**Kick-off: robotic gait rehabilitation trainer**

Rehabilitation hospitals want to start walking training early, with patients who cannot yet stand. Two therapists now move the legs by hand and tire within minutes. We will build a treadmill trainer with body-weight support and powered leg orthoses. Hospitals order single machines and keep them for years, so our technicians must be able to service it on site. Plan for 60 a year.

**Patient**
- Adults to 135 kg and 1,500 to 1,850 mm tall: hip to knee 370 to 455 mm, hip joint 800 to 980 mm above the sole, hip breadth 350 to 420 mm.
- Many arrive in a wheelchair up to 680 mm wide, which an attendant pushes onto the treadmill.

**Training**
- Walking to 3 km/h on a surface at least 450 mm wide.
- Hip travel from 20° extension to 35° flexion; knee from straight to 65°. A passive leg loads the calf like 10 kg.
- Lift the whole patient through 700 mm. While walking, carry any share up to 65 kg steadily as the body rises and falls by 20 mm either way.
- Handrails take 675 N downward at the grip and adjust by 300 mm in height. Side standing surfaces take 1,350 N.

**Safety**
- Patient and therapist can each stop the machine.
- Without power or tools, the patient can be lowered and freed.
- IEC 60601-1 and IEC 80601-2-78 apply. Surfaces that touch skin wipe clean or come off for washing.

**Room**
- Within 2.7 by 2.0 m while training, under a 2.75 m ceiling. Free space around it is available for loading.
- At most 700 kg, with no floor anchors.
- One 230 V, 16 A outlet; 950 W rated input.

We have our own metal cutting, welding, machining and assembly, and the usual suppliers for castings, plastics, coatings, textiles, springs and electronics.

## Design

**A chair has to get in first**

The wheelchair decides the layout. The front holds the belt drive, so the chair comes from behind, exactly where the leg orthoses need their support. I hang pelvis frame and both legs on a gate that swings 90° aside.

A gantry would carry the patient well, but its second leg would stand outside the left handrail, in the therapist's place. I use one column at the right rear, turned 30°, with a boom over the belt. At 135 kg the rope pulls 1,324 N, 730 mm from the column's centre: 967 N m. An 80 × 160 × 8 mm tube has a section modulus of about 90 cm³, so it sees some 11 MPa. Its bending lowers the rope's point by about 2 mm. Column and treadmill share one welded base, and the rope hangs inside its seven feet, so no anchors are needed. One foot stands far back, under the ramp, against tipping with the gate open.

The ramp rises 148 mm. At 1:12 it would be 1,776 mm long and the machine over 3.1 m. I accept 1:6. A 135 kg patient in a 20 kg chair then takes 155 × 9.81 × sin 9.46° = 250 N to push. If the attendant slips, the chair runs back, so a lift-off ramp for loading, at 1:12 and with kerbs, must halve that to 126 N. Kerbs stand 755 mm apart. The left handrail post would be in the way of the swinging legs, so it turns 120° on an offset journal and moves 107 mm outward.

**Lifting is slow, walking is not**

Lifting wants a self-locking winch. Walking does not: a stride is about 0.95 m, which at 3 km/h takes 1.14 s and holds two rises of the body. A 20 mm amplitude at 1.75 Hz peaks at 220 mm/s, and a winch geared for safe lifting runs at 50 mm/s. A counterweight would be fast enough, but it adds its own inertia to every step.

So one 6 mm rope serves two devices. A worm gearmotor turns a drum with a 50 mm rope radius: 1,324 N × 0.05 m = 66 N m, against 85 available. Between drum and boom the rope loops under a moving sheave, held down by two springs of 6.8 N/mm each. A servo and ball screw set their compression. Two falls share the force, so 65 kg at the rope needs 1,275 N and 94 mm of compression. The nut plate reaches 110 mm, which leaves 16 mm for corrections; the block moves only 10 mm for 20 mm of rope. With the nut still, the force would vary by 68 N; the servo takes that out, guided by a load pin in the nose sheave. In a full lift the rope overcomes the springs, and the block rests on a cellular buffer, which also catches it if the patient's knees give way.

The pelvis must rise and fall too. Two parallel 460 mm arms swing ±19°, which gives ±150 mm. They carry about 55 kg, or 248 N m. A counterweight would hang a similar mass on the gate again. A 2,500 N gas spring on a 100 mm lever gives 250 N m.

**Legs that push and also let go**

A motor and reducer on the hip axis would be the obvious drive. At the widest setting the hip joint's middle is 315 mm from centre, and the handrail's inner face there is at about 425 mm. A 95 mm motor with a 40 mm reducer outside the hip plate would reach 489 mm. I lay the hip drive behind its joint and the knee drive along the thigh. In each, a 200 W servo, a 1:1 toothed belt and a turning ball nut pull a screw on a crank. The hip's outer dome ends at 387 mm and leaves about 37 mm for fingers.

With 4 mm lead and a 70 mm lever at full flexion, the hip holds 0.64 × 2π / 0.004 × 0.07 = 70 N m. The need is 10 kg × 9.81 × 0.616 m × sin 40° = 39 N m, plus an estimated 30 N m for the orthosis itself, which leaves almost nothing. The knee holds 32 N m with 5 mm lead. Peaks are 166 and 84 N m. Ball screws drive backward, so with no brake fitted a therapist can slowly move a leg when power is gone. Polyurethane rings stop each screw at both ends, and a load cell at the crank measures what the patient contributes.

The thigh link is a 30 mm square section in 6061. Its holes and grooves lie near the neutral axis, so 166 N m gives about 37 MPa. The cuff rods are harder worked. If the calf cuff alone took the knee's peak, 84 / 0.146 = 575 N would act 193 mm to the side: 111 N m on a 14 mm rod, about 430 MPa at its keyway. The thigh cuff alone under the hip's peak is worse: on the shortest thigh 166 / 0.222 = 748 N act 179 mm to the side, which gives some 520 MPa. Mild steel would yield, so they are tempered 42CrMo4, which yields at about 900. Their keyways lie in the neutral fibre.

Cuffs and thigh length are locked by flush M8 screws, all turned with one loose 4 mm key. Levers there would line up with the rail posts at the widest hip setting, or come within a finger's width of a low rail. The cuff clamps still stand out 55 mm from the leg's middle, and the posts' inner faces lie 395 mm from centre. An outer hip stop at 326 mm would leave some 15 mm between them, so it sits at 315 mm and leaves a finger's 25. The legs swing in planes beside the posts, so that holds over the full joint travel.

**Treadmill and rails**

The belt slides on waxed, phenolic-faced plywood, 18 mm thick on rubber mounts. At a friction of 0.3 the heaviest patient asks 397 N, or 16 N m at the 80 mm roller; the geared 1 kW servo gives 35. The rear axle is fixed, so the nip guard keeps its 4 mm gap, and the front axle tensions and tracks the belt. Under each side deck, rib and beam leave only 52 mm of sheet unsupported, less than a heel.

The handrails are S355 tube, 32 × 6 mm. At full reach the tip is 683 mm from the socket's end: 675 N × 683 mm / 2,726 mm³ = 169 MPa in bending. The bent grip adds some 29 MPa of shear, together 176 against a yield of 355. At full reach the post's clamp may see 700 N m. A band 50 mm high would be meant for some 550, so it is 70 mm high: the same force then has a longer lever and would hold 550 × 70 / 50 = 770 N m.

**What 60 a year can bear**

This volume does not repay injection moulds or press dies for large parts. Base, column and gate are sawn tube and laser-cut plate, welded and powder-coated, with the gate's hinge and pivot holes reamed in line after welding. Joint plates are milled so that bearing seat and trunnion bore come from one set-up. The column's front covers and the leg shells are vacuum-formed ABS; that asks for draft, generous corners and glued-in bosses. Small domes and hose cowls are printed in PA12. Cuff bands and harness are cut and sewn fabric; the bands sit on hook-and-loop tape and come off for washing, while the hip and back pads are closed-cell foam.

Motors, screws, bearings, gas springs, drives and safety relays are bought. Two isolating transformers feed the electrics, and no more than 48 V reaches the legs. Their leads cross the gate hinge on its axis, which keeps their slack as it swings, then follow gate and lower arm. A hose carries those for thigh and knee past each hip.

Assembly starts with base and treadmill, then column, boom, hoist and panel. Gate and pelvis frame follow, then legs built on the bench, rails and harness. The back cover is in three lengths, so winch and electronics open with the gate in place. The deck's cross members unbolt for a belt change.

**Where it meets the brief, and where it is tight**

- Patient fit: met. Thigh 350 to 470 mm, hip axis 760 to 1,060 mm above the belt, 315 to 443 mm between hip pads, for hips of up to 420.
- Wheelchair: width met at 755 mm. An easy push is missed: the slope is steep and needs a strong attendant until the lift-off ramp is there. How that ramp holds on to the fixed slope, and how it can be stiff enough for patient, chair and attendant yet light enough to lift, has still to be worked out.
- Speed and width: the belt meets both by calculation, with 3.5 km/h and 500 mm. At 3 km/h the stride averages up to 154°/s at the hip and 260°/s at the knee, against 180 and 350. The shortest legs take shorter, quicker strides and need some 175°/s at the hip, again as an average. Their peak must be worked out, and the hip drive made faster if it passes 180; until then full speed isn't shown for them, and it is to be tested with them.
- Joint travel: the joints meet it, with −25 to +40° and 0 to 75°. In walking, the full travel is missed: the stride extends the hip by only 12° of the 20, so that the longest leg's toe stays on the board, and takes the knee only from 6 to 58°. Belt and board must reach about 980 × (sin 20° − sin 12°) = 131 mm further back; then the stride can be programmed for full travel and its joint speeds worked out anew.
- Calf load: not shown. It takes about 69 of the hip's 70 N m at full flexion, and in raising the leg a tenth goes into friction, which leaves 63. The root-mean-square load over a stride must be worked out, with a larger motor if it exceeds the continuous torque, and the drive's heating is to be tested.
- Lift: met by calculation, 135 kg through 800 mm. Unloading: met by calculation, 73 kg at the servo's continuous torque; steadiness to be tested.
- Rails: 343 mm of height, met. The tube holds 675 N by calculation. For the post clamp that is open: its 770 N m against 700 rests on a rough 550, so the band's grip must be calculated from the lever's force, and the band made higher if it falls short of 700; it is then to be tested.
- Standing surfaces: to be load-tested.
- Stops: met, on the right rail and on the therapist's pendant.
- No power: met. A handwheel lowers 8 mm a turn, and the cuffs open by hand.
- Size: met, about 2,380 × 1,780 mm and 2,471 mm high; the longer belt makes it some 2,511 mm long. Mass: estimated at 600 kg, to be weighed.
- Supply: one 16 A inlet, met; 950 W to be measured. Both standards: to be tested.
- Cleaning: met. The foam pads wipe clean, the cuff bands peel off, the harness unclips and the foot slings unthread.

Two further weak spots remain. A fall may put an estimated 5 kN on the rope, which needs a drop test. Opening the gate takes a fixed sequence: raise harness and orthoses, straighten the left leg, swing the left post out, then pull the bolt. Staff must be trained in it, and a lock must hold the bolt until the other steps are done, with a hand release for power cuts. Winch and left leg already report where they stand; switches for the orthoses' height and the left post, the lock and its release have still to be worked out.

The model that follows doesn't have the lift-off ramp, the longer belt or the bolt's lock yet. All three hold up its release: the longer belt for the brief's sake, the others because someone could be hurt.

design.py (build123d, millimetres) builds the pieces and their assembly, and ends with product, the parts list, where each made piece names the folder of its shop programs. Its other words: bodies: what moves as one, the first standing still; joins: how the copies of a body hold; joints: a tree, each at 0 in the pose drawn; stops: copies that meet at the end of a range; loops: pins that close a linkage; couples: gears, screws, belts and cables; springs: their two ends; cables: drawn only; order: each copy with the way it comes from, and how far; show: about six seconds of the product at work; carries: the load of its use; yearly: how many are made in a year; spec: the ratings, loads, sizes and flows of such a product; drives: what moves each axis; tools: tool points with their payload. Part 1 of 7:

FILE: design.py
"""Robotic gait trainer: treadmill, side column with weight support, swing gate and two powered leg orthoses.

Left and right are the patient's, who faces -y. The column has a frame of its own (X along the boom, origin under
the rope), and so has each leg link (X forward, Y up, Z along the joint's axis toward the patient's right).
"""

import math
from collections import defaultdict
from contextlib import contextmanager
from functools import cache

from build123d import *


# ---------------------------------------------------------------- sizes: base and treadmill
SHEET = 2
DECK_Z, DECK_X, WALK_X, SKIRT_Z = 150, 380, 250, 20
BEAM_H, BEAM_W = 100, 60
BEAM_TOP = DECK_Z - SHEET
BEAM_Z, BEAM_LOW = BEAM_TOP - BEAM_H / 2, BEAM_TOP - BEAM_H
BEAM_X = DECK_X - SHEET - BEAM_W / 2
BAY_X = BEAM_X - BEAM_W / 2
FRONT_Y = -1104
DECK_END_Y, BASE_END_Y = 355, 520
PLINTH_Y, OUTRIGGER_Y, SEAM_X = -10, 313, 374
POST_X, POST_Y = 440, 435
SIDE_TUBE = (BEAM_H, BEAM_W, 6, 12)  # tube sections: width, height, wall, corner radius
TAIL_BAR, TAIL_X, TAIL_FOOT_Y = (60, 30), -300, 775  # under the ramp, against tipping with the gate open
REAR_TUBE, POST_BEAM_TUBE, COLUMN_TUBE = (50, BEAM_H, 6, 12), (120, BEAM_H, 8, 16), (200, BEAM_H, 8, 16)
SIDE_END_Y, REAR_Y, REAR_LOW = 375, 475, 18
REAR_TOP, REAR_BACK = REAR_LOW + BEAM_H, REAR_Y + REAR_TUBE[0] / 2
FRAME_X, REAR_CHEEK_T, REAR_CHEEK_Y = DECK_X - SHEET, 15, 330
CROSS_YS, CROSS_BAR, CROSS_Z, MOUNT_X, MOUNT_H = (-890, -500, -110, 280), (50, 25), 75, 240, 15
LEDGE_W, LEDGE_T, FOOT_PAD_T = 40, 15, 20
LEDGE_X = BAY_X - LEDGE_W / 2
DECK_SCREW_YS = (-1000, -580, -160)
ROLLER_YS, ROLLER_Z, ROLLER_D, ROLLER_X = (-1037, 400), 93, 80, 270
ROLLER_TUBE, ROLLER_END_D, CROWN_X, PLUG_SEAT, PLUG_RIM, PLUG_L = (82.5, 6.5), 79, 130, 71, 4, 22
DECK_RIB_X, DECK_RIB_T = 275, 6
BELT_X, BELT_T = 265, 2
BOARD_X, BOARD_YS, BOARD_T = 268, (-988, 362), 18
FORK_W, FORK_TIP, FORK_ROOT, FORK_BACK = 20, -20, 32, 44  # the front axle goes 8 back to fit the belt, and 18 forward, 1.1 % of its length
FORK_H, FORK_GAP, TENSION_SCREW_L = 44, 20.4, 60
FORK_X = BAY_X - FORK_W / 2
BELT_MOTOR_X, BELT_MOTOR_Z, MOTOR_PLATE_T, TAKE_UP = 240, 212, 10, 1.5  # each belt's motor slides by the take-up both ways
ROLLER_PULLEY_D, BELT_PULLEY_D = 90.3, 59.8  # HTD 8M, 36 and 24 teeth
PLATE, TRAY_T, BELT_DRIVE_AT, TRAY_HOLE = 4, 20, (-150, -1040), (-292, -1000)
TRANSFORMER_SPOTS, TRANSFORMER_D = [(-130, 596), (130, 596)], 184
HOOD_Y, HOOD_TOP = -955, 290
SHELF_EARTH, TRAY_EARTH, HOOD_EARTH = (-85, 80), (-250, -980), (-320, 200)
TRAY_SCREWS = [(side * BEAM_X, y) for side in (-1, 1) for y in (-1065, -985)]
HOOD_SCREWS = [(x, z) for x in (-250, 250) for z in (65, 130)]
LIGHT_W, LIGHT_H, LIGHT_Z = 6, 12, 137
GUARD_BAR, GUARD_X, GUARD_Y, GUARD_NOSE, GUARD_BEVEL = (60, 15), 271, ROLLER_YS[1] + 26, 2, 30  # its nose is 4 from the belt, and 2 under its top
GUARD_TOP, GUARD_BACK = REAR_TOP + GUARD_BAR[1], GUARD_Y + GUARD_BAR[0]
GUARD_SCREWS = [(x, REAR_Y) for x in (-225, -75, 75, 225)]
CROSS_LIGHT, CROSS_LIGHT_Y, LIGHT_GROOVE = (12, 3.5), 443, (12.4, 4)  # width and height; the strip lies sunk in its groove
RAMP_T, RAMP_X, RAMP_SLOPE, WING_RIB_X = 3, FRAME_X - 0.5, 1 / 6, 340
RAMP_KNEE_Y = GUARD_BACK - (BEAM_TOP + RAMP_T - GUARD_TOP) / RAMP_SLOPE
RAMP_END_Y = RAMP_KNEE_Y + BEAM_TOP / RAMP_SLOPE
RAMP_MAT_T, KERB_H, KERB_Y, RAMP_RIB_YS = 2, 40, BASE_END_Y + 4, (560, RAMP_END_Y - 50)

# ---------------------------------------------------------------- sizes: column and boom, in the column's frame
ROPE_Y, BOOM_TURN = -30, -30
COLUMN = Pos(0, ROPE_Y, 0) * Rot(0, 0, BOOM_TURN)
WALL = 3  # formed covers
COVER_RIM, COVER_SIDES, COVER_R, COVER_DRAFT = -805, (-155, 125), 45, 1.5
FACE_X, FACE_SKEW, BEND_R = -636, 16, 120
SEAM_ZS, SEAM_GAP = (1035, 2090), 1
BOOM_LOW, BOOM_RIM, BOOM_NOSE, LID_DRAFT = 2285, 2370, 125, 28
LOOP_XS, LOOP_W = (-470, 55), 100
POD_AT, POD_D, POD_H = (-132, 140), 170, 70
BACK_X, BACK_CHAMFER = -920, 55
BACK_SIDES = (COVER_SIDES[0] + WALL, COVER_SIDES[1] - WALL)
SPINE_TUBE, SPINE_X, SPINE_Y, FOOT_T = (80, 160, 8, 16), -730, -15, 20
SPINE_BACK = SPINE_X - SPINE_TUBE[0] / 2
SPINE_ZS = (BEAM_TOP + 2 * FOOT_T, 2273)
FOOT_PLAN = [(-865, -140, 10), (-712, -140, 10), (-680, -108, 10), (-648, 10, 10), (-648, 110, 10), (-865, 110, 10)]
FOOT_ROWS = (SPINE_Y - 105, SPINE_Y + 105)  # the washers lie 10 from the spine's wall, clear of its weld
FOOT_BOLTS = [*((x, y) for y in FOOT_ROWS for x in (-730, -790, -842)), (-842, SPINE_Y), (-670, FOOT_ROWS[1])]
CAP_PLAN = [(-805, -102, 8), (-682, -102, 8), (-682, 72, 8), (-805, 72, 8)]
CAP_BOLTS = [(x, y) for x in (-787, -745, -710) for y in (-45, 45)]
PLINTH_SCREW, PLINTH_HOLE, COLUMN_BEAM_END = (-616, -41), (-897, 104), -895
PLINTH_PLUGS, PLINTH_PLUG_D = [(-639, -128), (-525, -128)], 16
DOOR_ZS, DOOR_W, DOOR_LAP = (1235, 1935), 66, 14
DOOR_SCREW_ZS = (DOOR_ZS[0] + DOOR_LAP / 2, DOOR_ZS[1] - DOOR_LAP / 2)
BOOM_ZS, BOOM_XS, BOOM_T, BOOM_GAP, BOOM_FLANGE_T = (2305, 2465), (-825, 10), 10, 26, 12
BOOM_TAB_XS, BOOM_TAB_Y, BOOM_PAD_H, LID_SCREW_XS = (-420, -160), 55, 25, (-700, -380, -60)
LUG_X, LUG_T, LUG_SCREW_X, LUG_BLOCK_Y = -746, 5, -830, 119
BACK_SEAM_ZS, BACK_LUG_ZS, FACE_LUG_ZS = (545, 1215), (260, 500, 590, 1175, 1260, 1995), (260, 960, 1175, 1995)
ROPE_D, SHEAVE_R, SHEAVE_Z, SHEAVE_GAP, SHEAVE_PLAY, SHEAVE_MOUTH = 6, 65, 2380, 6, 0.4, 11.2
ROPE_WAY, ROPE_GUIDE_D = 56, 62  # the rope may lean 14 degrees in it, and its eye passes
KEEPER_T, KEEPER_EDGE, KEEPER_TURN, KEEPER_SCREWS = 5, 6, 45, [(20, -15), (20, 15)]
FALL_X, WINCH_FALL_X, RETURN_Z = -845, -870, 2130
DRUM_R, DRUM_RIM, DRUM_Z, DRUM_L, DRUM_FLANGE, DRUM_SEAT = 50, 126, 340, 50, 4, 78  # one layer: 3 dead turns and 2.6 of hoist take 40 of the 42
DEAD_TURNS, DRUM_KEEPERS, DRUM_KEEPER_L, GEARBOX_FACE, DRUM_CAP_T = 3, [(52, 47), (52, -47), (-52, -47)], 55, 74, 3
ROPE_GUARD_R, SHEAVE_GUARD_SCREWS, SHEAVE_HOOD_T, SHEAVE_HOOD_ARC = SHEAVE_R + 7, [(-12, 25), (-12, 45)], 3, 80  # 2 off the rims, a third of the rope
WINCH_BOLTS = [(y, z) for y in (-24, 24) for z in (-68, 68)]
WINCH_MOTOR_L, ANCHOR_AT, STOP_SLEEVE = 230, (-8, -30, 42.5), (13, 20)
HAND_AT, HAND_D, HAND_YS, HAND_RATIO, HANDWHEEL_D, HANDWHEEL_BORE = (-825, DRUM_Z + 20), 14, (-DRUM_R, 152), 40, 125, 20
GUIDE_X, GUIDE_Y, GUIDE_D, BACKING_T, UNLOADER_W = -812, 38, 16, 10, 114
END_PLATE_ZS, END_PLATE_T, GUIDE_BUSH, SPRING_SEAT_T = (1150, 1695), 25, (18, 20), 5
BLOCK_Z, BLOCK_H, BLOCK_TRAVEL, NUT_PLATE_Z, NUT_PLATE_H, NUT_TRAVEL = 1205, 120, 25, 1575, 40, (-50, 60)
UNLOADER_SPRING = dict(wire=5, outer=38, active_coils=26, free_length=300, fitted_length=NUT_PLATE_Z - BLOCK_Z - BLOCK_H - 2 * SPRING_SEAT_T)
BACKING_BOLT_ZS, END_SCREW_Y, MOTOR_POST_H, SCREW_SPACER_H = (1428, 1460, 1492), 15, 55, 5
FALL_BUFFER, BUFFER_X, BUFFER_LEDGE_T = (30, 40), 5, 20
BUFFER_Z = BLOCK_Z + BLOCK_H + BLOCK_TRAVEL + FALL_BUFFER[1]
PANEL_T, PANEL_YS, PANEL_ZS = 5, (13, 112), (1205, 2258)
PANEL_SCREWS = [(22, z) for z in (1213, 1756, 2250)]
# Cased units: length, width, depth, rows of sockets. The deepest on the panel leaves 58 for plugs and bends.
DRIVE_BOX, CONTROLLER_BOX, SUPPLY_BOX, RELAY_BOX = (100, 42, 75, 1), (130, 90, 85, 2), (110, 42, 85, 1), (110, 42, 85, 2)
MOTOR_SUPPLY_BOX, BREAKER_BOX, BELT_DRIVE_BOX, GATE_RELAY_BOX = (218, 100, 64, 1), (80, 72, 70, 2), (180, 70, 85, 1), (82, 22.5, 85, 1)
DRIVE_SPOTS = [(y, z) for z in (1285, 1411, 1537) for y in (36, 86)]
CONTROLLER_SPOT, SUPPLY_SPOT, RELAY_SPOT, MOTOR_SUPPLY_SPOT, BREAKER_SPOT = (61, 1678), (36, 1824), (86, 1824), (61, 2120), (75, 1945)
GATE_RELAY_SPOT = (24, 1945)
INLET_SPOT, LOOM_SPOT, SOCKET_SPOTS = (50, 300), (-50, 1185), [(-832, 635), (-832, 665), (-832, 835)]
INLET_SCREWS = [(y, INLET_SPOT[1]) for y in (INLET_SPOT[0] - 32, INLET_SPOT[0] + 32)]
COVER_EARTHS, EARTH_SPOTS = {"winch": (10, 255), "hinge": (50, 1175), "panel": (-20, 1300)}, {"inlet": (35, 270), "low": (35, 240), "high": (35, 1175)}
BOOM_LIGHT_LEAD, SOCKET_DEPTH = (-370, LOOP_W / 2 - 4.5), 6
CONSOLE_ZS, CONSOLE_H, CONSOLE_OUT, CONSOLE_D, CONSOLE_POST_D = (610, 1050), 105, 80, 76, 40
CONSOLE_SCREWS = [(y, z) for y in (-14, 14) for z in (20, 85)]
ARM_Z, RING_H, ELBOW_AT = 880, 55, (-945, 75, 985)
NOTEBOOK_AT, NOTEBOOK_TURN, NOTEBOOK, LANYARD_END = (-892, -3, 1062), -13, (300, 205, 16), (-828, -40, 720)

# ---------------------------------------------------------------- sizes: gate, parallelogram and pelvis
HINGE_AT, HINGE_ZS, HINGE_T, STUD, GATE_SWING = (-1005, -95), (660, 1125), 20, 24, 90
HINGE_TUBE, HINGE_END_T, BRAKE_WASHER_T = (60, 60, 5, 10), 15, 2
HINGE_POST_ZS = (HINGE_ZS[0] + HINGE_T + BRAKE_WASHER_T + HINGE_END_T, HINGE_ZS[1] - 2.5 - HINGE_END_T)
GATE_TUBE, GATE_ARM_ZS, GATE_ARM_Y, GATE_BEND_R = (40, 60, 4, 8), (730, 1075), 1005, 160
LOOM_SHARES, ARM_SADDLE_YS = (0.22, 0.4, 0.55, 0.68, 0.84), (750, 690)
LOOM_BIGHT = (*HINGE_AT, LOOM_SPOT[1] + 15)  # the leads pass over the hinge's axis, and so keep their slack as the gate swings
GATE_STOP_R, GATE_STOP_BAR, BRACKET_YS, BRACKET_WINDOW = 75, (40, 20), (-80, -12), (-85, 20)
GATE_STOP = (-GATE_STOP_R, -GATE_TUBE[0] / 2 - FALL_BUFFER[1] - GATE_STOP_BAR[1] / 2)
GATE_STOP_RISE, GATE_STOP_SCREWS = HINGE_ZS[1] - GATE_ARM_ZS[1], [(-10, 0), (10, 0)]
BOLT_X, BOLT_Z, BOLT_D, BOLT_YS, BOLT_TRAVEL, BOLT_GUIDE_YS, BOLT_GUIDE_T = -822, 1082, 16, (-185, 152), 24, (-79, -35), 6
BOLT_NOSE, BOLT_HOUSING, BOLT_HOUSING_YS, BOLT_RESERVE, LATCH_BAR, LATCH_BUSH = (13, 22), 30, (40, 132), 2, (30, 40), (22, 14)
SWITCH_ROOM, SWITCH_GAP, SWITCH_PLATE_T, SWITCH_NUT_H, SWITCH_SCREWS = 30, 1, 3, 4, [(-22, 0), (22, 0)]
BOLT_SPRING = dict(wire=1.6, outer=21, active_coils=8, free_length=88, fitted_length=57)
CHANNEL_X, CHANNEL_T, REAR_POST_YS, REAR_POST_ZS = 100, 5, (895, 1090), (500, 1320)
PIVOT_Y, PIVOT_ZS, ARM_L, ARM_SWING, PIVOT_D = 990, (960, 1260), 460, 19, 20
ARM_TUBE, ARM_END, BOSS_D = (50, 80, 4, 8), 28, 35
BOSS_X = CHANNEL_X - CHANNEL_T - 1.9
STOP_BAR_D, STOP_ARM_L, STOP_ARM_TIP, STOP_ARM_T, LOCK_R, LOCK_WASHER_T, FITTING_SWING = 25, 150, 24, 10, 100, 2, 22
STOP_BAR_TURN = ARM_SWING + math.degrees(math.asin((STOP_ARM_TIP + STOP_BAR_D) / 2 / STOP_ARM_L))
GAS_LUG, GAS_LUG_T = 35, 10
GAS_LOW, GAS_HIGH = (REAR_POST_YS[1] - CHANNEL_T - GAS_LUG, 1030), (PIVOT_Y - 80, PIVOT_ZS[1] - ARM_TUBE[0] / 2 - GAS_LUG)
GAS_L, GAS_LENGTHS = math.dist(GAS_LOW, GAS_HIGH), (181, 256)  # it goes in at full length, with the front stop bar out and the arms at the fitting swing
PELVIS_Y, PELVIS_T, PELVIS_H, SUPPORT_T = 465, 15, 150, 15
GATE_EARTH, PELVIS_EARTH = (1005, 1150), (-135, 55)
HOLDER_SCREWS = [(x, z) for x in (-62, 62) for z in (-10, 55)]
RAIL_D, RAIL_GAP, SUPPORT_SCREW_Z = 25, 90, 20
BACK_PAD, BACK_PAD_Y, BACK_PAD_RISE, PAD_POST_X, PAD_POST_D, PAD_TRAVEL = (250, 230, 45), 240, 75, 122, 25, 40
PAD_GUIDE, PAD_GUIDE_SCREWS = (40, 50, 50), [(-13, -18), (13, 18)]

# ---------------------------------------------------------------- sizes: legs, in the links' frames
HIP_X, HIP_Y, HIP_Z, HIP_WIDTHS = 286, 75, 1045, (251, 315)  # at the narrowest the thigh cuffs pass with 8 between them, at the widest the cuff clamps pass the rail posts with 25
THIGH, THIGH_RANGE, SHANK_TRAVEL = 440, (350, 470), 120
HIP_RANGE, KNEE_RANGE = (-25, 40), (0, 75)
POSE = {"right": (-3, 2), "left": (32, 46)}  # hip and knee flexion
OUTWARD = {"right": 1, "left": -1}
LINK, HUB_R, THIGH_LINK_L, CLEVIS_GAP = 30, 24, 310, 10
PLATE_IN, PLATE_OUT, BEARING_Z, SHAFT_D = 31, 39, 25, 20
HIP_CRANK, HIP_TRUNNION = (-43, -67.5), (-170, -9)  # crank of 80
KNEE_CRANK, KNEE_TRUNNION = (42, 27), (53, 149)  # crank of 50
CARRIAGE_X, CARRIAGE_Y = -355, -35  # middle between the width rails
CARRIAGE_SCREWS = [(x, y) for x in (-293, -257) for y in (-37, -11)]
ENCODER_SCREWS = [(-26, 0), (26, 0)]
GUIDE_YS, THIGH_LEVER_Y = (160, 230), 195
GUIDE_SCREWS = [(10, 168), (10, 222), (-6, 180), (-6, 210)]
GUIDE_CAP_SCREWS = [(y, z) for y in (168, 222) for z in (-23, 23)]
CUFF_BLOCK_X, CUFF_BLOCK_XS, THIGH_KEY_X, THIGH_ROD_Z = -29, (-46, -16), -38, 22.5
INDEX_PITCH, STOP_GROOVE, KNOB_DOG = 10, 4.5, 4  # of the two length settings
AMPLIFIER_AT, AMPLIFIER, BOARD_LIFT = (2, 86), (44, 60), 5
AMPLIFIER_HOLES = [(x, y) for x in (-17, 17) for y in (-18, 18)]
AMPLIFIER_PLUGS = {"trunk": (0, 30), "hip cell": (-11, 30), "hip encoder": (11, 30), "knee cell": (-11, -30), "knee encoder": (11, -30)}
SHELL_WALL, SHELL_FULLNESS, SHELL_DRAFT, SHELL_GAP = 3, 2.8, 4.5, 0.3
THIGH_SEAM, THIGH_OUT, THIGH_IN, HIP_HALF = 4, 54, 63, 48
# Shell rows: a point of the rim, and the point of the flat side that it sweeps to. The thigh's begin at its crease.
# Thigh and hip shells keep a finger's 25 apart at the shortest thigh, through the hip's range
THIGH_ROWS = [
    (171, 222, 145, 215), (167, 229, 142, 218), (165, 243, 140, 223), (162, 270, 138, 232), (152, 315, 128, 245), (135, 340, 116, 252), (110, 343, 100, 255),
    (92, 324, 84, 253), (72, 295, 62, 248), (40, 271, 36, 240), (-3, 251, 4, 230), (-32, 238, -14, 221),
    (-49, 208, -27, 196), (-56, 130, -34, 130), (-56, 40, -35, 40), (-55, -20, -34, -12), (-42, -70, -22, -40),
    (-5, -104, 2, -56), (50, -101, 36, -52), (95, -58, 70, -24), (132, 5, 104, 22), (158, 75, 132, 82),
    (169, 150, 144, 150)]
HIP_ROWS = [
    (-328, 10, -308, 8), (-324, -42, -305, -32), (-295, -63, -286, -44), (-200, -67, -198, -49), (-100, -63, -100, -49),
    (-15, -66, -17, -53), (33, -55, 24, -42), (56, -27, 43, -20), (64, 2, 47, 1), (55, 37, 39, 26), (20, 62, 12, 44),
    (-50, 83, -56, 62), (-130, 109, -133, 85), (-195, 114, -193, 90), (-262, 96, -253, 73), (-304, 73, -289, 56), (-322, 46, -304, 36)]
SHELL_ZONES = [(-10, 0), (0, 14, 28, 40, 50), (50, 59, 68, 77, 85)]  # sections, in degrees round the shoulder from the rim
THIGH_BOSSES, HIP_BOSSES = [(0, 44), (-8, 152), (44, 190)], [(-58, 0), (-200, -32), (-232, -6)]
SEAM_SCREWS, SEAM_SCREW_Z = [(170.4, 216, 0), (111.0, -33, -31)], 7  # x, y, slope of the screw
HIP_SEAM_SCREW, LINK_SCREW_Y, COWL_DS, COWL_ZS = (62, -9, -12), -25, (28, 19), (1, 8)
SEAM_TAB_BONDS, HIP_TAB_BOND = (0.25, 0.55), 0.6  # glue line under each flat tab in the curved wall
HOSE_D, HIP_HOSE, THIGH_HOSE, HIP_LOOM = 16, (42, 50, 55), (141, 334, 42), (-290, 83, 120)  # x, y, way out
HOSE_BULGES = {1: 52, -1: 86}  # of the right and the left loop: both hoses are as long, for the longest thigh at full extension
HIP_PAD_D, HIP_PAD_H, DOME_D, DOME_H, KNEE_CAP_D = 100, 46, 94, 25, 68
CAP_SEAT, CAP_PLAY = 0.5, 0.4  # shallow seats locate the bonded caps and pads
PAD_EDGE, ENCODER_WINDOW, TICK, KEYWAY = 12, 50, 0.3, (6, 12.8)
FORK_YS, FORK_HALF, SLIDE_HALF, CHEEK_T, KNOB_Y = (-268, -96), 21, 10, 6, -235
CHEEK_SCREW_X, CHEEK_SCREW_YS, ANKLE_SCREW_Y = 15.5, (-132, -200, -258), -277
CLAMP_W, CLAMP_DROP, CLAMP_OUT, CUFF_ROD_D, CUFF_ROD_R, CUFF_ROD_REACH = 34, 14, 16, 14, 28, 215
SHORT_ROD, LONG_ROD = 115, 175
CUFF_SCREW_L, THIGH_SCREW_L = 10, 25  # flush, where levers would meet rail or post
ROD_KEYWAYS = (55, 93), (163, 193)  # along either leg, in the neutral fibre: they stop rod and holder turning or coming off
CUFF_Z, CUFF_FLAT, BAND_T, HOLDER, CUFF_LOOP = 156, 30, 4, (25, 35, 30), (12, 90)
HOOP_TS, LAP_GAP = {"Thigh": 4, "Calf": 3, "Ankle": 3}, 0.2  # a strap that is sewn or hooked onto itself is drawn with that gap
CUFFS = {  # inner radius, height, x of the rod behind it, y
    "Thigh": (68, 80, -105, 128),
    "Calf": (50, 75, -82, CHEEK_SCREW_YS[0] - CLAMP_DROP),
    "Ankle": (40, 80, -72, ANKLE_SCREW_Y - CLAMP_DROP)}
LIFTER_X, LIFTER_Y, LIFTER_ZS, LIFTER_T, LIFTER_H = 126, -148, (-220, 18), 10, 24
LIFTER_SCREWS, LIFTER_PIN_Z, LIFTER_FOOT, LIFTER_BEAD = [(-124, -7), (-124, 7)], 9.5, 10, 7
STRAP_ZS, WEB_T, WIRE_D, SPRING_YS, SLING_LOW = (92, 192), 2, 4, (-275, -360), -430
LET_OUT = {"right": 0, "left": 35}  # of the lifter straps, at their buckles
EYE = (WIRE_D + WEB_T) / 2  # from a wire's middle to that of the webbing round it
LIFTER_W, LIFTER_BUCKLE_Y, LIFTER_BUCKLE, LIFTER_LUG, LIFTER_LOOP = 25, -206, 10, 5, SHANK_TRAVEL + 8  # a buckle's size is half the distance of its bars

# ---------------------------------------------------------------- sizes: ball screw drive (Z toward its tail)
MOTOR_OFFSET, MOTOR_FLANGE, MOTOR_PILOT, MOTOR_CIRCLE, MOTOR_SHAFT = 65, 60, 50, 70, 14  # 60 mm servo flange
HOUSING_ZS, MOTOR_FACE, THRUST_W = (-26, 14), 6, 9
THRUST_CAP_SCREWS = [(x, y) for x in (-21.5, 21.5) for y in (-23, 23)]
PULLEY_D, PULLEY_TEETH, PULLEY_ZS = 56.2, 36, (17, 29)  # HTD 5M
NUT_D, NUT_L, NUT_CIRCLE, SCREW_D, SCREW_LEAD = 28, 28, 38, 16, 5  # DIN 69051 flange nut
LEADS, SCREW_LS = {"Hip": 4, "Knee": 5}, {"Hip": 184, "Knee": 174}
END_BUFFER, SLIP_WASHER_T, STOP_NUT_T, KNEE_BUFFER_L = 10, 1.5, 4, 14.5  # a buffer meets the nut just past each end of the range
THRUST_CAP_T, END_WASHER_T, ROD_END_W = 4, 4, 7
ROD_END_L, CELL_L, JOINT_MOTOR_L, UNLOADER_MOTOR_L = 30, 28, 95, 150
CELL_THREAD, SCREW_STUD = 12, STOP_NUT_T + 10

# ---------------------------------------------------------------- sizes: handrails, spreader and harness
POST_D, POST_WALL, POST_SEAT, POST_TOP, FLANGE_D, FLANGE_H, POST_CIRCLE = 88.9, 5, 80, 665, 106, 22, 42
MAST_TUBE, MAST_D, MAST_L, MAST_STOP_Z, BUSH_L = (70, 5), 69.4, 635, 15, 130  # ground from its tube
HEAD_PLATE_W, HEAD_PLATE_T, HEAD_TUBE, HEAD_YS = 80, 45, (70, 70, 5, 10), (-45, 22)
HANDRAILS = {"right": (1180, 0), "left": (1140, 65)}  # height, and how far the rail is pushed in
# Splayed on their inner stops, the rails keep a finger's 25 from pelvis frame and hips at every width and height
RAIL_SPLAY, RAIL_SWIVEL, RAIL_PUSHES = 2.5, 10, (-50, 100)
MAST_KEY_Z, MAST_GROOVE_ZS, MAST_GROOVE_DEPTH = 575, (50, 412), 2.5
POST_SLIT, POST_BAND, POST_RELIEF, BUSH_SLIT, POST_LUG, POST_LEVER_Y = 6, 70, 25, (4, 78), (30, 25), 54
LEFT_POST_TURN = -35  # it puts the clamp's lever behind the post, out of the leg's swing
MAST_SPRING_TUBE, MAST_SPRING_ROD = (22, MAST_L - 25), (10, 400)
SWIVEL_AT, POST_SWING, SWING_FOOT_T, JOURNAL_D, JOURNAL_HEAD_D, SWIVEL_BUSH = (25, 80), 120, 20, 40, 70, (44, 53, 2, 14)  # from the left post's middle
SWIVEL_STOP_R, SWIVEL_FINGER_W, SWIVEL_KEEPER_T, JOURNAL_SCREWS = 36, 20, 8, [(-10, 0), (10, 0)]
OUTRIGGER_T, OUTRIGGER_END_Y, OUTRIGGER_SCREWS = 20, 582, [(401, 382), (425, 566)]
SLIDER_YS, RAIL_KEY, RAIL_KEY_YS, RAIL_PIN_D, RAIL_PIN_Y, SHOE_T = (-215, -115), (10, 8), (-200, -178), 10, -137, 8
PLUNGER_D, PLUNGER_THREAD, PLUNGER_STROKE, PLUNGER_AT = 12, (20, 1.5), 15, (-65, 20)  # from the journal
SOCKET_D, SOCKET_WALL, SOCKET_FLAT, SOCKET_END, COLLAR_L, COLLAR_SEAT, SOCKET_LEVER_Y = 60, 4, 29, -330, 40, (53, 32), -160
GRIP_D, RAIL_TUBE_D, RAIL_WALL, RAIL_START, RAIL_BEND_Y, GRIP_START = 40, 32, 6, SLIDER_YS[1], -700, -580
RAIL_BEND, RAIL_BEND_R, RAIL_TIP, RAIL_ROLL = 47, 70, 385, 55
STOP_Y, STOP_BOX, STOP_CLAMP_H = -634, (72, 64), 38
STOP_SCREWS, STOP_BOX_SCREWS = [(x, y) for x in (-28, 28) for y in (-22, 22)], [(-28, 0), (28, 0)]
SPREADER_Z, SPREADER_T, SPREADER_X, SPREADER_Y, HANGER_X = 1950, 10, 228, 108, 188
HOOK_ZS, HOOK_D, CARABINER_GATE, STRAP_W = (1875, 1785), 10, (21, 50), 45
HOOK_Y, HANGER_SCREW_X, ROPE_EYE_H = SPREADER_Y - HOOK_D / 2, 33, 112
RING_D, RING_DROP, HARNESS_W, HARNESS_BUCKLE, STRAP_LEAN = 6, 40, 38, 20, 9
BUCKLE_DROPS, GROIN_DROP, GROIN_R, GROIN_PAD, GROIN_TAIL = {"a": 675, "b": 695}, 835, 95, (70, 5), 190  # under the carabiners: front, rear and crotch
VEST_X, VEST_Y, VEST_R, VEST_T, VEST_ZS, VEST_GAP = 175, HOOK_Y + RING_D / 2, 55, 4, (1205, 1410), 100
VEST_BELT_ZS, VEST_BELT_R, BELT_BUCKLE_X, BELT_TAIL, TAIL_FOLD, BELT_KEEPER_X = (1208, 1253, 1298), 38, -98, 130, 172, 88
HOIST_RANGE = (-250, 550)

# ---------------------------------------------------------------- stock, finishes and standard sizes
STEEL, THIN_STEEL, SHAFT_STEEL, STAINLESS = "mild steel S235", "steel DC01", "steel C45", "stainless steel 304"
RAIL_STEEL, ROD_STEEL = "structural steel S355", "alloy steel 42CrMo4"
ALU, ACETAL = "aluminium 6061-T6", "acetal (POM)"
WHITE, GREY, BLACK, BRIGHT = "#ece8e1 paint", "#85878c paint", "#1b1b1c plastic", "aluminium"
CLOTH, PADDING, RUBBER, ORANGE, ZINC = "#1d1d1e fabric", "#1b1b1c foam", "black rubber", "#ff9a10 plastic", "zinc steel"
PITCH = {3: 0.5, 4: 0.7, 5: 0.8, 6: 1, 8: 1.25, 10: 1.5, 12: 1.75, 16: 2}
CLEAR = {3: 3.4, 4: 4.5, 5: 5.5, 6: 6.6, 8: 9, 10: 11, 12: 13.5, 16: 17.5}
CAP_HEAD = {3: 5.5, 4: 7, 5: 8.5, 6: 10, 8: 13, 10: 16, 12: 18, 16: 24}
SCREW_NORMS = {"Cap": "ISO4762", "Button": "ISO7380", "Sunk": "ISO10642", "Set": "ISO4026"}
SQUEEZE, OVERSIZE, SNUG = 0.1, 0.04, 0.01  # interference of a pinned acetal bush, of a plain bush, and of a bearing ring that is also clamped endwise
DRIVE_FIT = 0.08  # interference of a roller's plug, good for 400 N m
DOG_D, DOG_L, DOG_WAY = 5.5, 4, (5.6, 3)  # point of a set screw ISO 4028 M8, and the width and depth of its keyway
LEAD_IN, TIGHT = 0.5, 0.02  # interference of dowels, and of rings that turn under their load
X, Y, Z = Vector(1, 0, 0), Vector(0, 1, 0), Vector(0, 0, 1)
ADD, CUT, KEEP = Mode.ADD, Mode.SUBTRACT, Mode.INTERSECT
PIECES = {}


def title(maker):
    return maker.__name__.removeprefix("make_").replace("_", " ").capitalize()


def made(material, finish, **more):
    """Lists a piece that the shop makes."""
    def listed(maker):
        PIECES[title(maker)] = dict(folder=maker.__name__.removeprefix("make_"), material=material, finish=finish, **more)
        return cache(maker)
    return listed


def bought(name, finish="steel", material="steel", **more):
    """Lists a piece that is bought."""
    def listed(maker):
        PIECES[title(maker)] = dict(bought=name, finish=finish, material=material, **more)
        return cache(maker)
    return listed


def thread(male, d, start, end, pitch=None):
    """A thread between two points, or between two heights on the Z axis."""
    start, end = (p if isinstance(p, tuple) else (0, 0, p) for p in (start, end))
    return {"male": male, "d": d, "pitch": pitch or PITCH[d], "from": start, "to": end}


# ---------------------------------------------------------------- sketches
def tan(degrees):
    return math.tan(math.radians(degrees))


def heading(degrees):
    return X.rotate(Axis.Z, degrees)


def point(frame, *xyz):
    return (frame * Pos(*xyz)).position


def plan(x, y):
    """A point of the column's frame, in the product's plan."""
    return tuple(point(COLUMN, x, y, 0))[:2]


def circle_of(d, count, start=0):
    return [tuple(heading(start + 360 * k / count) * d / 2)[:2] for k in range(count)]


def at_x(x, spots):
    return [(x, y, z) for y, z in spots]


def at_y(y, spots):
    return [(x, y, z) for x, z in spots]


def at_z(z, spots):
    return [(x, y, z) for x, y in spots]


def path(corners, closed=False):
    """Lines through corners (x, y), with an arc at each that has a radius (x, y, r)."""
    spots, runs = [Vector(*c[:2]) for c in corners], []
    for k, corner in enumerate(corners):
        here = spots[k]
        if len(corner) < 3 or not corner[2]:
            runs.append([here])
            continue
        back, on = (spots[k - 1] - here).normalized(), (spots[(k + 1) % len(spots)] - here).normalized()
        half = math.radians(back.get_angle(on)) / 2
        reach, rise = corner[2] / math.tan(half), corner[2] / math.sin(half) - corner[2]
        runs.append([here + back * reach, here + (back + on).normalized() * rise, here + on * reach])
    edges = []
    for run, following in zip(runs, runs[1:] + [runs[0] if closed else None]):
        if len(run) == 3:
            edges.append(Edge.make_three_point_arc(*run))
        if following and (following[0] - run[-1]).length > 1e-6:
            edges.append(Edge.make_line(run[-1], following[0]))
    return Wire(edges)


def outline(corners):
    return Face(path(corners, closed=True))


def oblong(xs, ys, r=0):
    return outline([(xs[0], ys[0], r), (xs[1], ys[0], r), (xs[1], ys[1], r), (xs[0], ys[1], r)])


def about(half, middle=0):
    return middle - half, middle + half


def disc(d, at=(0, 0)):
    return Face(Wire.make_circle(d / 2, Plane((*at, 0))))


def slot(d, xs, y=0):
    """The way of a round along X, between two centres."""
    return oblong((xs[0] - d / 2, xs[1] + d / 2), about(d / 2, y), d / 2)


def strip(corners, t):
    """The section of a bent strip: its middle line through corners, each bend with its inside radius."""
    spots = [Vector(*c[:2]) for c in corners]
    ways = [(b - a).normalized() for a, b in zip(spots, spots[1:])]
    sides = {1: [], -1: []}
    for corner, here, before, after in zip(corners, spots, ways[:1] + ways, ways + ways[-1:]):
        across = Z.cross(before + after) / (1 + before.dot(after)) * t / 2
        for side, edge in sides.items():
            radius = corner[2] + t * (before.cross(after).Z * side < 0) if len(corner) > 2 else 0
            edge.append((*tuple(here + across * side)[:2], radius))
    return outline(sides[1] + sides[-1][::-1])


def wrap(d0, d1, distance):
    """The outline round two wheels, at the origin and at distance along X."""
    up = heading(math.degrees(math.acos((d0 - d1) / 2 / distance)))
    down, far = Vector(up.X, -up.Y), X * distance
    return Face(Wire([
        Edge.make_three_point_arc(up * d0 / 2, -X * d0 / 2, down * d0 / 2), Edge.make_line(down * d0 / 2, far + down * d1 / 2),
        Edge.make_three_point_arc(far + down * d1 / 2, far + X * d1 / 2, far + up * d1 / 2), Edge.make_line(far + up * d1 / 2, up * d0 / 2)]))


# ---------------------------------------------------------------- features, on the part that is being built
def pad(sketch, span, plane=Plane.XY, mode=ADD):
    """Extrudes a sketch between two heights above a plane."""
    extrude(plane.offset(min(span)) * sketch, abs(span[1] - span[0]), dir=plane.z_dir, mode=mode)


def block(xs, ys, zs, r=0, mode=ADD):
    pad(oblong(xs, ys, r), zs, mode=mode)


def turned(profile, plane=Plane.XY, mode=ADD):
    """Revolves corners (diameter, height, radius) about a plane's normal."""
    sketch = plane * (Plane.XZ * outline([(c[0] / 2, *c[1:]) for c in profile]))
    revolve(sketch, Axis(plane.origin, plane.z_dir), mode=mode)


def ring(outer, inner, zs):
    turned([(inner, zs[0]), (outer, zs[0]), (outer, zs[1]), (inner, zs[1])])


def pin(d, zs, edge=LEAD_IN):
    turned([(0, zs[0]), (d - 2 * edge, zs[0]), (d, zs[0] + edge), (d, zs[1] - edge), (d - 2 * edge, zs[1]), (0, zs[1])])


def box_tube(section, span, plane):
    w, h, wall, r = section
    pad(oblong(about(w / 2), about(h / 2), r), span, plane)
    pad(oblong(about(w / 2 - wall), about(h / 2 - wall), r - wall), span, plane, CUT)


def along(line, sketch):
    """Sweeps a sketch along a path that lies in the XY plane."""
    sweep(Plane(line @ 0, x_dir=Z.cross(line % 0), z_dir=line % 0) * sketch, line)


def holes(profile, spots, way):
    """Holes of a profile (diameter, depth), from each spot along a way."""
    tool = Solid.revolve(Plane.XZ * outline([(0, profile[0][1]), *((d / 2, z) for d, z in profile), *([(0, profile[-1][1])] if profile[-1][0] else [])]), 360, Axis.Z)
    add([Plane(Vector(spot), z_dir=way) * tool for spot in spots], mode=CUT)


def drill(d, spots, way, depth):
    holes([(d, 0), (d, depth)], spots, way)


def blind(d, spots, way, depth):
    holes([(d, 0), (d, depth), (0, depth + 0.3 * d)], spots, way)


def tap(m, spots, way, depth):
    """Blind tapped holes, drilled three pitches deeper."""
    core, floor = round(m - PITCH[m] + 0.01, 1), depth + 3 * PITCH[m]
    holes([(m, 0), (m, depth), (core, depth), (core, floor), (0, floor + 0.3 * core)], spots, way)


def sink(m, spots, way, depth):
    """Clearance holes with the countersink of ISO 10642."""
    holes([(2.24 * m + 2, -1), (CLEAR[m], (2.24 * m - CLEAR[m]) / 2), (CLEAR[m], depth)], spots, way)


def seat(d, spots, way, depth):
    """H7 bores with a lead-in."""
    holes([(d + 2 * LEAD_IN, 0), (d, LEAD_IN), (d, depth)], spots, way)


def motor_slots(pilot, hole, spots, zs):
    """A motor's register and screw holes, drawn out along X to tension its belt."""
    middle = sum(x for x, _ in spots) / len(spots)
    for d, (x, y) in ((pilot + 0.2, (middle, 0)), *((hole, spot) for spot in spots)):
        pad(slot(d, about(TAKE_UP, x), y), zs, mode=CUT)


def teeth(d, count, groove, depth, zs):
    """The round-bottomed grooves of an HTD pulley."""
    gap = oblong((d / 2 - depth, d / 2 + groove), about(groove / 2), groove / 2)
    extrude([Pos(0, 0, zs[0]) * Rot(0, 0, 360 * k / count) * gap for k in range(count)], zs[1] - zs[0], dir=Z, mode=CUT)


def mirrored(shape, plane=Plane.XY):
    with BuildPart() as p:
        add(shape)
        mirror(about=plane, mode=Mode.REPLACE)
    return p.part


# ---------------------------------------------------------------- standard parts
@cache
def screw(kind, m, length):
    tip = [(0, -length), (0.8 * m, -length), (m, 0.1 * m - length)]
    head = {"Cap": [(m, 0), (CAP_HEAD[m], 0), (CAP_HEAD[m], 0.9 * m), (CAP_HEAD[m] - 0.2 * m, m)],
            "Button": [(m, 0), ((1.9 if m < 6 else 1.75) * m, 0), ((1.9 if m < 6 else 1.75) * m, 0.15 * m), (1.45 * m, 0.38 * m), (0.9 * m, 0.55 * m)],
            "Sunk": [(m, -0.62 * m), (2.24 * m, 0)],
            "Set": [(m, 0)]}[kind]
    top = head[-1][1]
    with BuildPart() as p:
        turned([*tip, *head, (0, top)])
        pad(outline(circle_of({"Cap": 0.92, "Set": 0.58}.get(kind, 0.72) * m, 6)), (top - 0.4 * m, top), mode=CUT)
    return p.part


def sleeve(outer, inner, length):
    with BuildPart() as p:
        ring(outer, inner, (0, length))
    return p.part


def dowel(d, length):
    with BuildPart() as p:
        pin(d, (0, length))
    return p.part


def inner_ring(d, outer, w):
    return sleeve(d + 0.32 * (outer - d), d, w)


def outer_ring(d, outer, w):
    bore, land = d + 0.32 * (outer - d) + 0.1, outer - 0.28 * (outer - d)
    with BuildPart() as p:
        turned([(bore, 0.3), (land, 0.3), (land, 0), (outer, 0), (outer, w), (land, w), (land, w - 0.3), (bore, w - 0.3)])
    return p.part


def flanged_bush(d, outer, flange, t, length):
    with BuildPart() as p:
        turned([(d + 0.04, t), (flange, t), (flange, 0), (outer + OVERSIZE, 0), (outer + OVERSIZE, -length), (d + 0.04, -length)])
    return p.part


def shoulder_screw(d, shoulder, m, threaded, head_d, head_h):
    with BuildPart() as p:
        turned([(0, -threaded), (m - 1, -threaded), (m, 0.5 - threaded), (m, 0), (d - 0.02, 0), (d - 0.02, shoulder),
                (head_d, shoulder), (head_d, shoulder + head_h), (0, shoulder + head_h)])
        pad(outline(circle_of(0.58 * d, 6)), (shoulder + 0.3 * head_h, shoulder + head_h), mode=CUT)
    return p.part


def locknut(m, outer, face, h):
    with BuildPart() as p:
        turned([(m, 0), (face, 0), (outer, 2), (outer, h), (m, h)])
        with PolarLocations(outer / 2, 4):
            Box(4, 4, 3 * h, mode=CUT)
    return p.part


def hexagon_nut(m, flats, h, collar=0):
    with BuildPart() as p:
        pad(outline(circle_of(flats / math.cos(math.pi / 6), 6)), (0, h))
        pad(disc(flats - 1), (0, h + collar))
        drill(m, [(0, 0, 0)], Z, h + collar)
    return p.part


def lever(stud):
    """An adjustable clamp lever M8, from the end of its thread."""
    with BuildPart() as p:
        turned([(0, 0), (8, 0), (8, stud), (14, stud), (14, stud + 5), (18, stud + 6), (17, stud + 24, 4), (0, stud + 24)])
        pad(outline([(0, stud + 10), (30, stud + 21, 40), (56, stud + 24, 3), (56, stud + 31, 3), (28, stud + 30, 40), (0, stud + 22)]), about(5), Plane.XZ)
    return p.part


def toothed_belt(d0, d1, distance, t, w):
    with BuildPart() as p:
        pad(wrap(d0 + 2 * t, d1 + 2 * t, distance), (0, w))
        pad(wrap(d0, d1, distance), (0, w), mode=CUT)
    return p.part


def ears(size):
    return [(side * (size[0] / 2 + 6), 0) for side in (-1, 1)]


def sockets(size):
    return [((k - 2.5) * size[0] / 7, side * size[1] / 5) for side in (-1, 1)[:size[3]] for k in range(6)]


def cabinet(size):
    """A cased electrical unit with two fixing ears, cooling slots and keyed sockets."""
    length, w, h, rows = size
    with BuildPart() as p:
        block(about(length / 2), about(w / 2), (0, h), 2)
        block(about(length / 2 + 11), about(8), (0, 2), 2)
        drill(CLEAR[4], at_z(0, ears(size)), Z, 2)
        with Locations(*at_z(h, sockets(size))):
            Box(length / 9, 10, 2 * SOCKET_DEPTH, mode=CUT)
        if rows == 1:
            with Locations((0, w / 4, h)), GridLocations(8, 0, 10, 1):
                Box(3, w / 4, 4, mode=CUT)
    return p.part


@bought("BEARING 6004")
def make_joint_bearing_inner():
    return inner_ring(20, 42, 12)


@bought("BEARING 6004")
def make_joint_bearing_outer():
    return outer_ring(20, 42, 12)


WHEEL_BEARING = "deep groove ball bearing 6204-2RS C4, 20 x 47 x 14"  # in the rollers both rings are tight, which takes 0.02 of its clearance


@bought(WHEEL_BEARING, grams=40)
def make_wheel_bearing_inner():
    return inner_ring(20, 47, 14)


@bought(WHEEL_BEARING, grams=65)
def make_wheel_bearing_outer():
    return outer_ring(20, 47, 14)


@bought("angular contact ball bearing pair 71905 DB, sealed, 25 x 42 x 18", grams=30)
def make_nut_bearing_inner():
    return inner_ring(25, 42, 2 * THRUST_W)


@bought("angular contact ball bearing pair 71905 DB, sealed, 25 x 42 x 18", grams=55)
def make_nut_bearing_outer():
    return outer_ring(25, 42, 2 * THRUST_W)


@bought("angular contact ball bearing pair 7001 DB, sealed, 12 x 28 x 16", grams=14)
def make_screw_bearing_inner():
    return inner_ring(12, 28, 16)


@bought("angular contact ball bearing pair 7001 DB, sealed, 12 x 28 x 16", grams=30)
def make_screw_bearing_outer():
    return outer_ring(12, 28, 16)


@bought("flanged plain bush 20 x 23 x 16.5, PTFE lined", "bronze", "bronze")
def make_pivot_bush():
    return flanged_bush(PIVOT_D, 23, 30, 1.5, 15)


@bought("flanged plain bush 10 x 12 x 9, PTFE lined", "bronze", "bronze")
def make_trunnion_bush():
    return flanged_bush(10, 12, 18, 0.9, 8)


@bought("plain bush 25 x 28 x 20, PTFE lined", "bronze", "bronze")
def make_carriage_bush():
    return sleeve(28 + OVERSIZE, RAIL_D + 0.04, 20)


@bought("plain bush 16 x 18 x 20, PTFE lined", "bronze", "bronze")
def make_guide_bush():
    return sleeve(GUIDE_BUSH[0] + OVERSIZE, GUIDE_D + 0.04, GUIDE_BUSH[1])


@bought("low-head shoulder screw 10 x 10, M8", threads=[thread(True, 8, 0, -10)])
def make_trunnion_screw():
    return shoulder_screw(10, 10, 8, 10, 16, 4)


@bought("low-head shoulder screw 10 x 20, M8", threads=[thread(True, 8, 0, -10)])
def make_crank_screw():
    return shoulder_screw(10, 20, 8, 10, 16, 4)


@bought("shoulder screw ISO 7379 20 x 20, M16", threads=[thread(True, 16, 0, -22)])
def make_sheave_screw():
    return shoulder_screw(20, 20, 16, 22, 30, 14)


@bought("shoulder screw 20 x 36, M16", threads=[thread(True, 16, 0, -22)])
def make_boom_sheave_screw():
    return shoulder_screw(20, BOOM_GAP + BOOM_T, 16, 22, 30, 14)

@bought("load pin 10 kN, 20 x 46, with keeper slot, 24 V, 4-20 mA", grams=190)
def make_load_pin():
    """It measures along X, square to its keeper slot."""
    face = BOOM_GAP + BOOM_T
    with BuildPart() as p:
        pin(19.98, (-BOOM_T, face + 24), 1)
        block((KEEPER_EDGE, 20), about(20), (face, face + KEEPER_T + 0.2), mode=CUT)
    return p.part


@bought("locknut KM4, M20 x 1", threads=[thread(False, 20, 0, 6, 1)])
def make_shaft_locknut():
    return locknut(20, 32, 26, 6)


@bought("locknut KM5, M25 x 1.5", threads=[thread(False, 25, 0, 7, 1.5)])
def make_pulley_locknut():
    return locknut(25, 38, 30, 7)


@bought("locknut KM1, M12 x 1", threads=[thread(False, 12, 0, 4, 1)])
def make_screw_locknut():
    return locknut(12, 22, 17, 4)


@bought("ISO7040 M16")
def make_pivot_nut():
    return hexagon_nut(16, 24, 14.8, 4.8)


@bought("ISO10511 M4")
def make_inlet_nut():
    return hexagon_nut(4, 7, 3.2, 1.8)


@bought("ISO7040 M5")
def make_earth_nut():
    return hexagon_nut(5, 8, 4.7, 1.5)


@bought("ISO4035 M16")
def make_jam_nut():
    return hexagon_nut(16, 24, 8)


@bought("ISO4035 M12")
def make_eye_bolt_nut():
    return hexagon_nut(12, 18, 6)


@bought("ISO7089 M16")
def make_foot_washer():
    return sleeve(30, 17, 3)


@bought("large washer ISO 7093 8.4 x 24 x 2")
def make_lock_washer():
    return sleeve(24, 8.4, LOCK_WASHER_T)


def dog_screw(length):
    """A set screw M8, from the tip of its dog point."""
    with BuildPart() as p:
        turned([(0, 0), (DOG_D, 0), (DOG_D, DOG_L), (8, DOG_L), (8, length), (0, length)])
        pad(outline(circle_of(4.6, 6)), (length - 4, length), mode=CUT)
    return p.part


@bought("set screw ISO 4028 M8 x 16, dog point, with locking patch", "blackened steel", threads=[thread(True, 8, 16, DOG_L)])
def make_key_screw():
    return dog_screw(16)


@bought(f"socket head screw M8 x {TENSION_SCREW_L}, threaded to the head, class 8.8", "blackened steel", threads=[thread(True, 8, 0, -TENSION_SCREW_L)])
def make_tension_screw():
    return screw("Cap", 8, TENSION_SCREW_L)


@bought("ISO4035 M8")
def make_tension_nut():
    return hexagon_nut(8, 13, 4)


@bought("ISO4035 M10")
def make_rod_end_nut():
    return hexagon_nut(10, 16, 5)


@bought("parallel key DIN 6885 A 6 x 6 x 25")
def make_joint_key():
    with BuildPart() as p:
        pad(oblong(about(3), about(12.5), 3), (6.5, 12.5), Plane.YZ)
    return p.part


@bought("spring pin ISO 8752 4 x 12", "blackened steel")
def make_lifter_pin():
    return sleeve(4.08, 2.4, 12)


@bought("spring pin ISO 8752 4 x 12", "blackened steel")
def make_collar_pin():
    return make_lifter_pin()


@bought("hardened dowel ISO 8734 12 m6 x 40")
def make_block_stop_pin():
    return dowel(12 + TIGHT, 40)


@bought("adjustable clamp lever M8 x 16, brass tip", BLACK, grams=45, threads=[thread(True, 8, 16, 0)])
def make_clamp_lever():
    return lever(16)


@bought("adjustable clamp lever M8 x 20, class 8.8 stud", BLACK, grams=47, threads=[thread(True, 8, 20, 0)])
def make_index_lever():
    return lever(20)


@bought(f"set screw M8 x {CUFF_SCREW_L}, brass tip", "blackened steel", threads=[thread(True, 8, 0, -CUFF_SCREW_L)])
def make_cuff_screw():
    return screw("Set", 8, CUFF_SCREW_L)


@bought(f"set screw ISO 4028 M8 x {THIGH_SCREW_L}, dog point", "blackened steel", threads=[thread(True, 8, THIGH_SCREW_L, DOG_L)])
def make_thigh_screw():
    return dog_screw(THIGH_SCREW_L)


@bought("star knob screw M6 x 20, hardened dog point", BLACK, grams=18, threads=[thread(True, 6, 16, 0)])
def make_star_knob():
    with BuildPart() as p:
        turned([(0, 0), (6, 0), (6, 16), (14, 16), (14, 28), (26, 30), (26, 40, 3), (0, 40)])
        pin(KNOB_DOG, (-KNOB_DOG, 1))
        drill(8, at_z(28, circle_of(30, 6)), Z, 12)
    return p.part


# ---------------------------------------------------------------- base and treadmill
COLUMN_BEAM_TIP = (SHEET - DECK_X + SPINE_Y * heading(BOOM_TURN).Y) / heading(BOOM_TURN).X
POST_BEAM_XS = (((POST_Y - ROPE_Y) * heading(BOOM_TURN).X - SPINE_Y - COLUMN_TUBE[0] / 2) / heading(BOOM_TURN).Y, -FRAME_X - REAR_CHEEK_T)
POST_SCREWS = circle_of(POST_CIRCLE, 4, 45)
PULLEY_SCREWS, GEAR_SCREWS = circle_of(59, 4, 45), circle_of(80, 4, 45)
RAMP_LINE = [(DECK_END_Y + 0.5, BEAM_TOP + RAMP_T / 2), (RAMP_KNEE_Y, BEAM_TOP + RAMP_T / 2, 4), (RAMP_END_Y, RAMP_T / 2)]
RAMP_PLANE = Plane((0, *RAMP_LINE[1][:2]), x_dir=X, z_dir=Z + Y * RAMP_SLOPE)
RIGHT_POST_SCREWS = [(x - POST_X, y + POST_Y) for x, y in POST_SCREWS]
SWIVEL = Pos(POST_X + SWIVEL_AT[0], POST_Y + SWIVEL_AT[1])
INDEX_HOLES = [tuple(point(SWIVEL * Rot(0, 0, turn), *PLUNGER_AT, 0))[:2] for turn in (0, POST_SWING)]
SWIVEL_STOP_LEAD = math.degrees(math.asin((SWIVEL_FINGER_W + CAP_HEAD[8]) / 2 / SWIVEL_STOP_R))
SWIVEL_STOPS = [tuple(SWIVEL.position + heading(turn) * SWIVEL_STOP_R)[:2] for turn in about(POST_SWING / 2 + SWIVEL_STOP_LEAD, 180)]


def under_ramp(y):
    """The point at y of the slope's underside."""
    return y, (RAMP_END_Y - y) * RAMP_SLOPE + RAMP_T / 2 * (1 - math.hypot(1, RAMP_SLOPE))


def down_ramp(y):
    """How far that point lies down the slope."""
    return RAMP_PLANE.to_local_coords(Vector(0, *under_ramp(y))).Y


@made(STEEL, WHITE)
def make_side_beam():
    with BuildPart() as p:
        box_tube(SIDE_TUBE, (FRONT_Y, SIDE_END_Y), Plane.ZX)
        drill(5, [(BEAM_W / 2, y, 0) for y in DECK_SCREW_YS], -X, SIDE_TUBE[2])
        for side in (-1, 1):  # tray threads in both faces, so that it serves on either side
            drill(6, [(0, y, side * BEAM_H / 2) for _, y in TRAY_SCREWS[:2]], Z * -side, SIDE_TUBE[2])
    return p.part


@made(STEEL, WHITE)
def make_front_plate():
    with BuildPart() as p:
        block(about(DECK_X - SHEET), (BEAM_LOW, BEAM_TOP), (0, PLATE), SIDE_TUBE[3])
        block((ROLLER_X - 4, FORK_X + 8), about(26, ROLLER_Z), (0, PLATE), 4, CUT)  # clears the toothed belt and a tension screw
        drill(20, [(-FORK_X, ROLLER_Z, 0)], Z, PLATE)  # to the other tension screw
        drill(4, at_z(0, HOOD_SCREWS), Z, PLATE)
    return p.part


@made(STEEL, WHITE)
def make_transformer_shelf():
    with BuildPart() as p:
        block(about(100), (-140, 95), (-8, 0), 10)
        drill(8, [(0, 0, 0)], -Z, 8)
        drill(5, [(*SHELF_EARTH, 0)], -Z, 8)
    return p.part


@made(STEEL, WHITE)
def make_cross_member():
    """It lies inside the running belt's loop, and unbolts for a change of belt."""
    w, h = CROSS_BAR
    with BuildPart() as p:
        block(about(BAY_X - 2), about(w / 2), about(h / 2))
        drill(6, [(x, 0, h / 2) for x in about(MOUNT_X)], -Z, h)
        drill(CLEAR[10], [(x, 0, h / 2) for x in about(LEDGE_X)], -Z, h)
    return p.part


@made(STEEL, WHITE)
def make_cross_ledge():
    with BuildPart() as p:
        block(about(LEDGE_W / 2), about(30), (-LEDGE_T, 0), 3)
        drill(10, [(0, 0, 0)], -Z, LEDGE_T)
    return p.part


@made(STEEL, WHITE)
def make_tail_beam():
    w, h = TAIL_BAR
    with BuildPart() as p:
        block((REAR_BACK, TAIL_FOOT_Y + w / 2), about(w / 2), about(h / 2))
        drill(16, [(TAIL_FOOT_Y, 0, h / 2)], -Z, h)
    return p.part


@made(STEEL, WHITE)
def make_rear_beam():
    with BuildPart() as p:
        box_tube(REAR_TUBE, about(FRAME_X), Plane.YZ)
        drill(6, [(x, y - REAR_Y, BEAM_H / 2) for x, y in GUARD_SCREWS], -Z, REAR_TUBE[2])
        drill(16, [(x, REAR_TUBE[0] / 2, ROLLER_Z - REAR_LOW - BEAM_H / 2) for x in about(FORK_X)], -Y, REAR_TUBE[0])  # to the rear axle's screws
    return p.part


@made(STEEL, WHITE)
def make_rear_cheek():
    """It joins a side beam to the lower rear beam, and walls the head of the ramp"""
    front = REAR_BACK - REAR_TUBE[0]
    with BuildPart() as p:
        pad(outline([(REAR_CHEEK_Y, BEAM_LOW), (front, BEAM_LOW, 8), (front, REAR_LOW), (REAR_BACK, REAR_LOW), (REAR_BACK, BEAM_TOP), (REAR_CHEEK_Y, BEAM_TOP)]),
            about(REAR_CHEEK_T / 2), Plane.YZ)
    return p.part


@made(STEEL, WHITE)
def make_post_beam():
    with BuildPart() as p:
        box_tube(POST_BEAM_TUBE, (POST_BEAM_XS[0] - 150, POST_BEAM_XS[1]), Plane.YZ)
        split(bisect_by=Plane((POST_BEAM_XS[0], 0, 0), z_dir=heading(90 + BOOM_TURN)))
        drill(10, [(x, y - POST_Y, BEAM_H / 2) for x, y in RIGHT_POST_SCREWS], -Z, POST_BEAM_TUBE[2])
    return p.part


@made(STEEL, WHITE)
def make_outrigger_plate():
    """Two of them carry the left post's journal. The upper takes the plunger, the lower the stop screws"""
    root, inner, back = FRAME_X + REAR_CHEEK_T, DECK_X + 3, OUTRIGGER_END_Y - 6
    with BuildPart() as p:
        pad(outline([(root, 372), (472, 372, 10), (506, 405, 10), (506, 543, 10), (480, back, 10), (inner, back, 5), (inner, REAR_BACK + 15), (root, REAR_BACK + 5)]), (0, OUTRIGGER_T))
        seat(SWIVEL_BUSH[0], [point(SWIVEL, 0, 0, OUTRIGGER_T)], -Z, OUTRIGGER_T)
        seat(PLUNGER_D + 0.1, at_z(OUTRIGGER_T, INDEX_HOLES), -Z, OUTRIGGER_T)
        drill(8, at_z(0, SWIVEL_STOPS), Z, OUTRIGGER_T)
        drill(5, at_z(0, OUTRIGGER_SCREWS), Z, OUTRIGGER_T)
    return p.part


@made(STEEL, WHITE)
def make_column_beam():
    with BuildPart() as p:
        box_tube(COLUMN_TUBE, (COLUMN_BEAM_END, COLUMN_BEAM_TIP + 100), Plane.YZ)
        split(bisect_by=Plane((COLUMN_BEAM_TIP, 0, 0), z_dir=-heading(-BOOM_TURN)))
        drill(5, [(PLINTH_SCREW[0], PLINTH_SCREW[1] - SPINE_Y, BEAM_H / 2)], -Z, COLUMN_TUBE[2])
    return p.part


@made(STEEL, WHITE)
def make_column_pad():
    with BuildPart() as p:
        pad(outline(FOOT_PLAN), (0, FOOT_T))
        drill(16, at_z(FOOT_T, FOOT_BOLTS), -Z, FOOT_T)
    return p.part


@made(STEEL, WHITE)
def make_foot_pad():
    with BuildPart() as p:
        block(about(18), about(30), (-FOOT_PAD_T, 0), 5)
        drill(16, [(0, 0, 0)], -Z, FOOT_PAD_T)
    return p.part
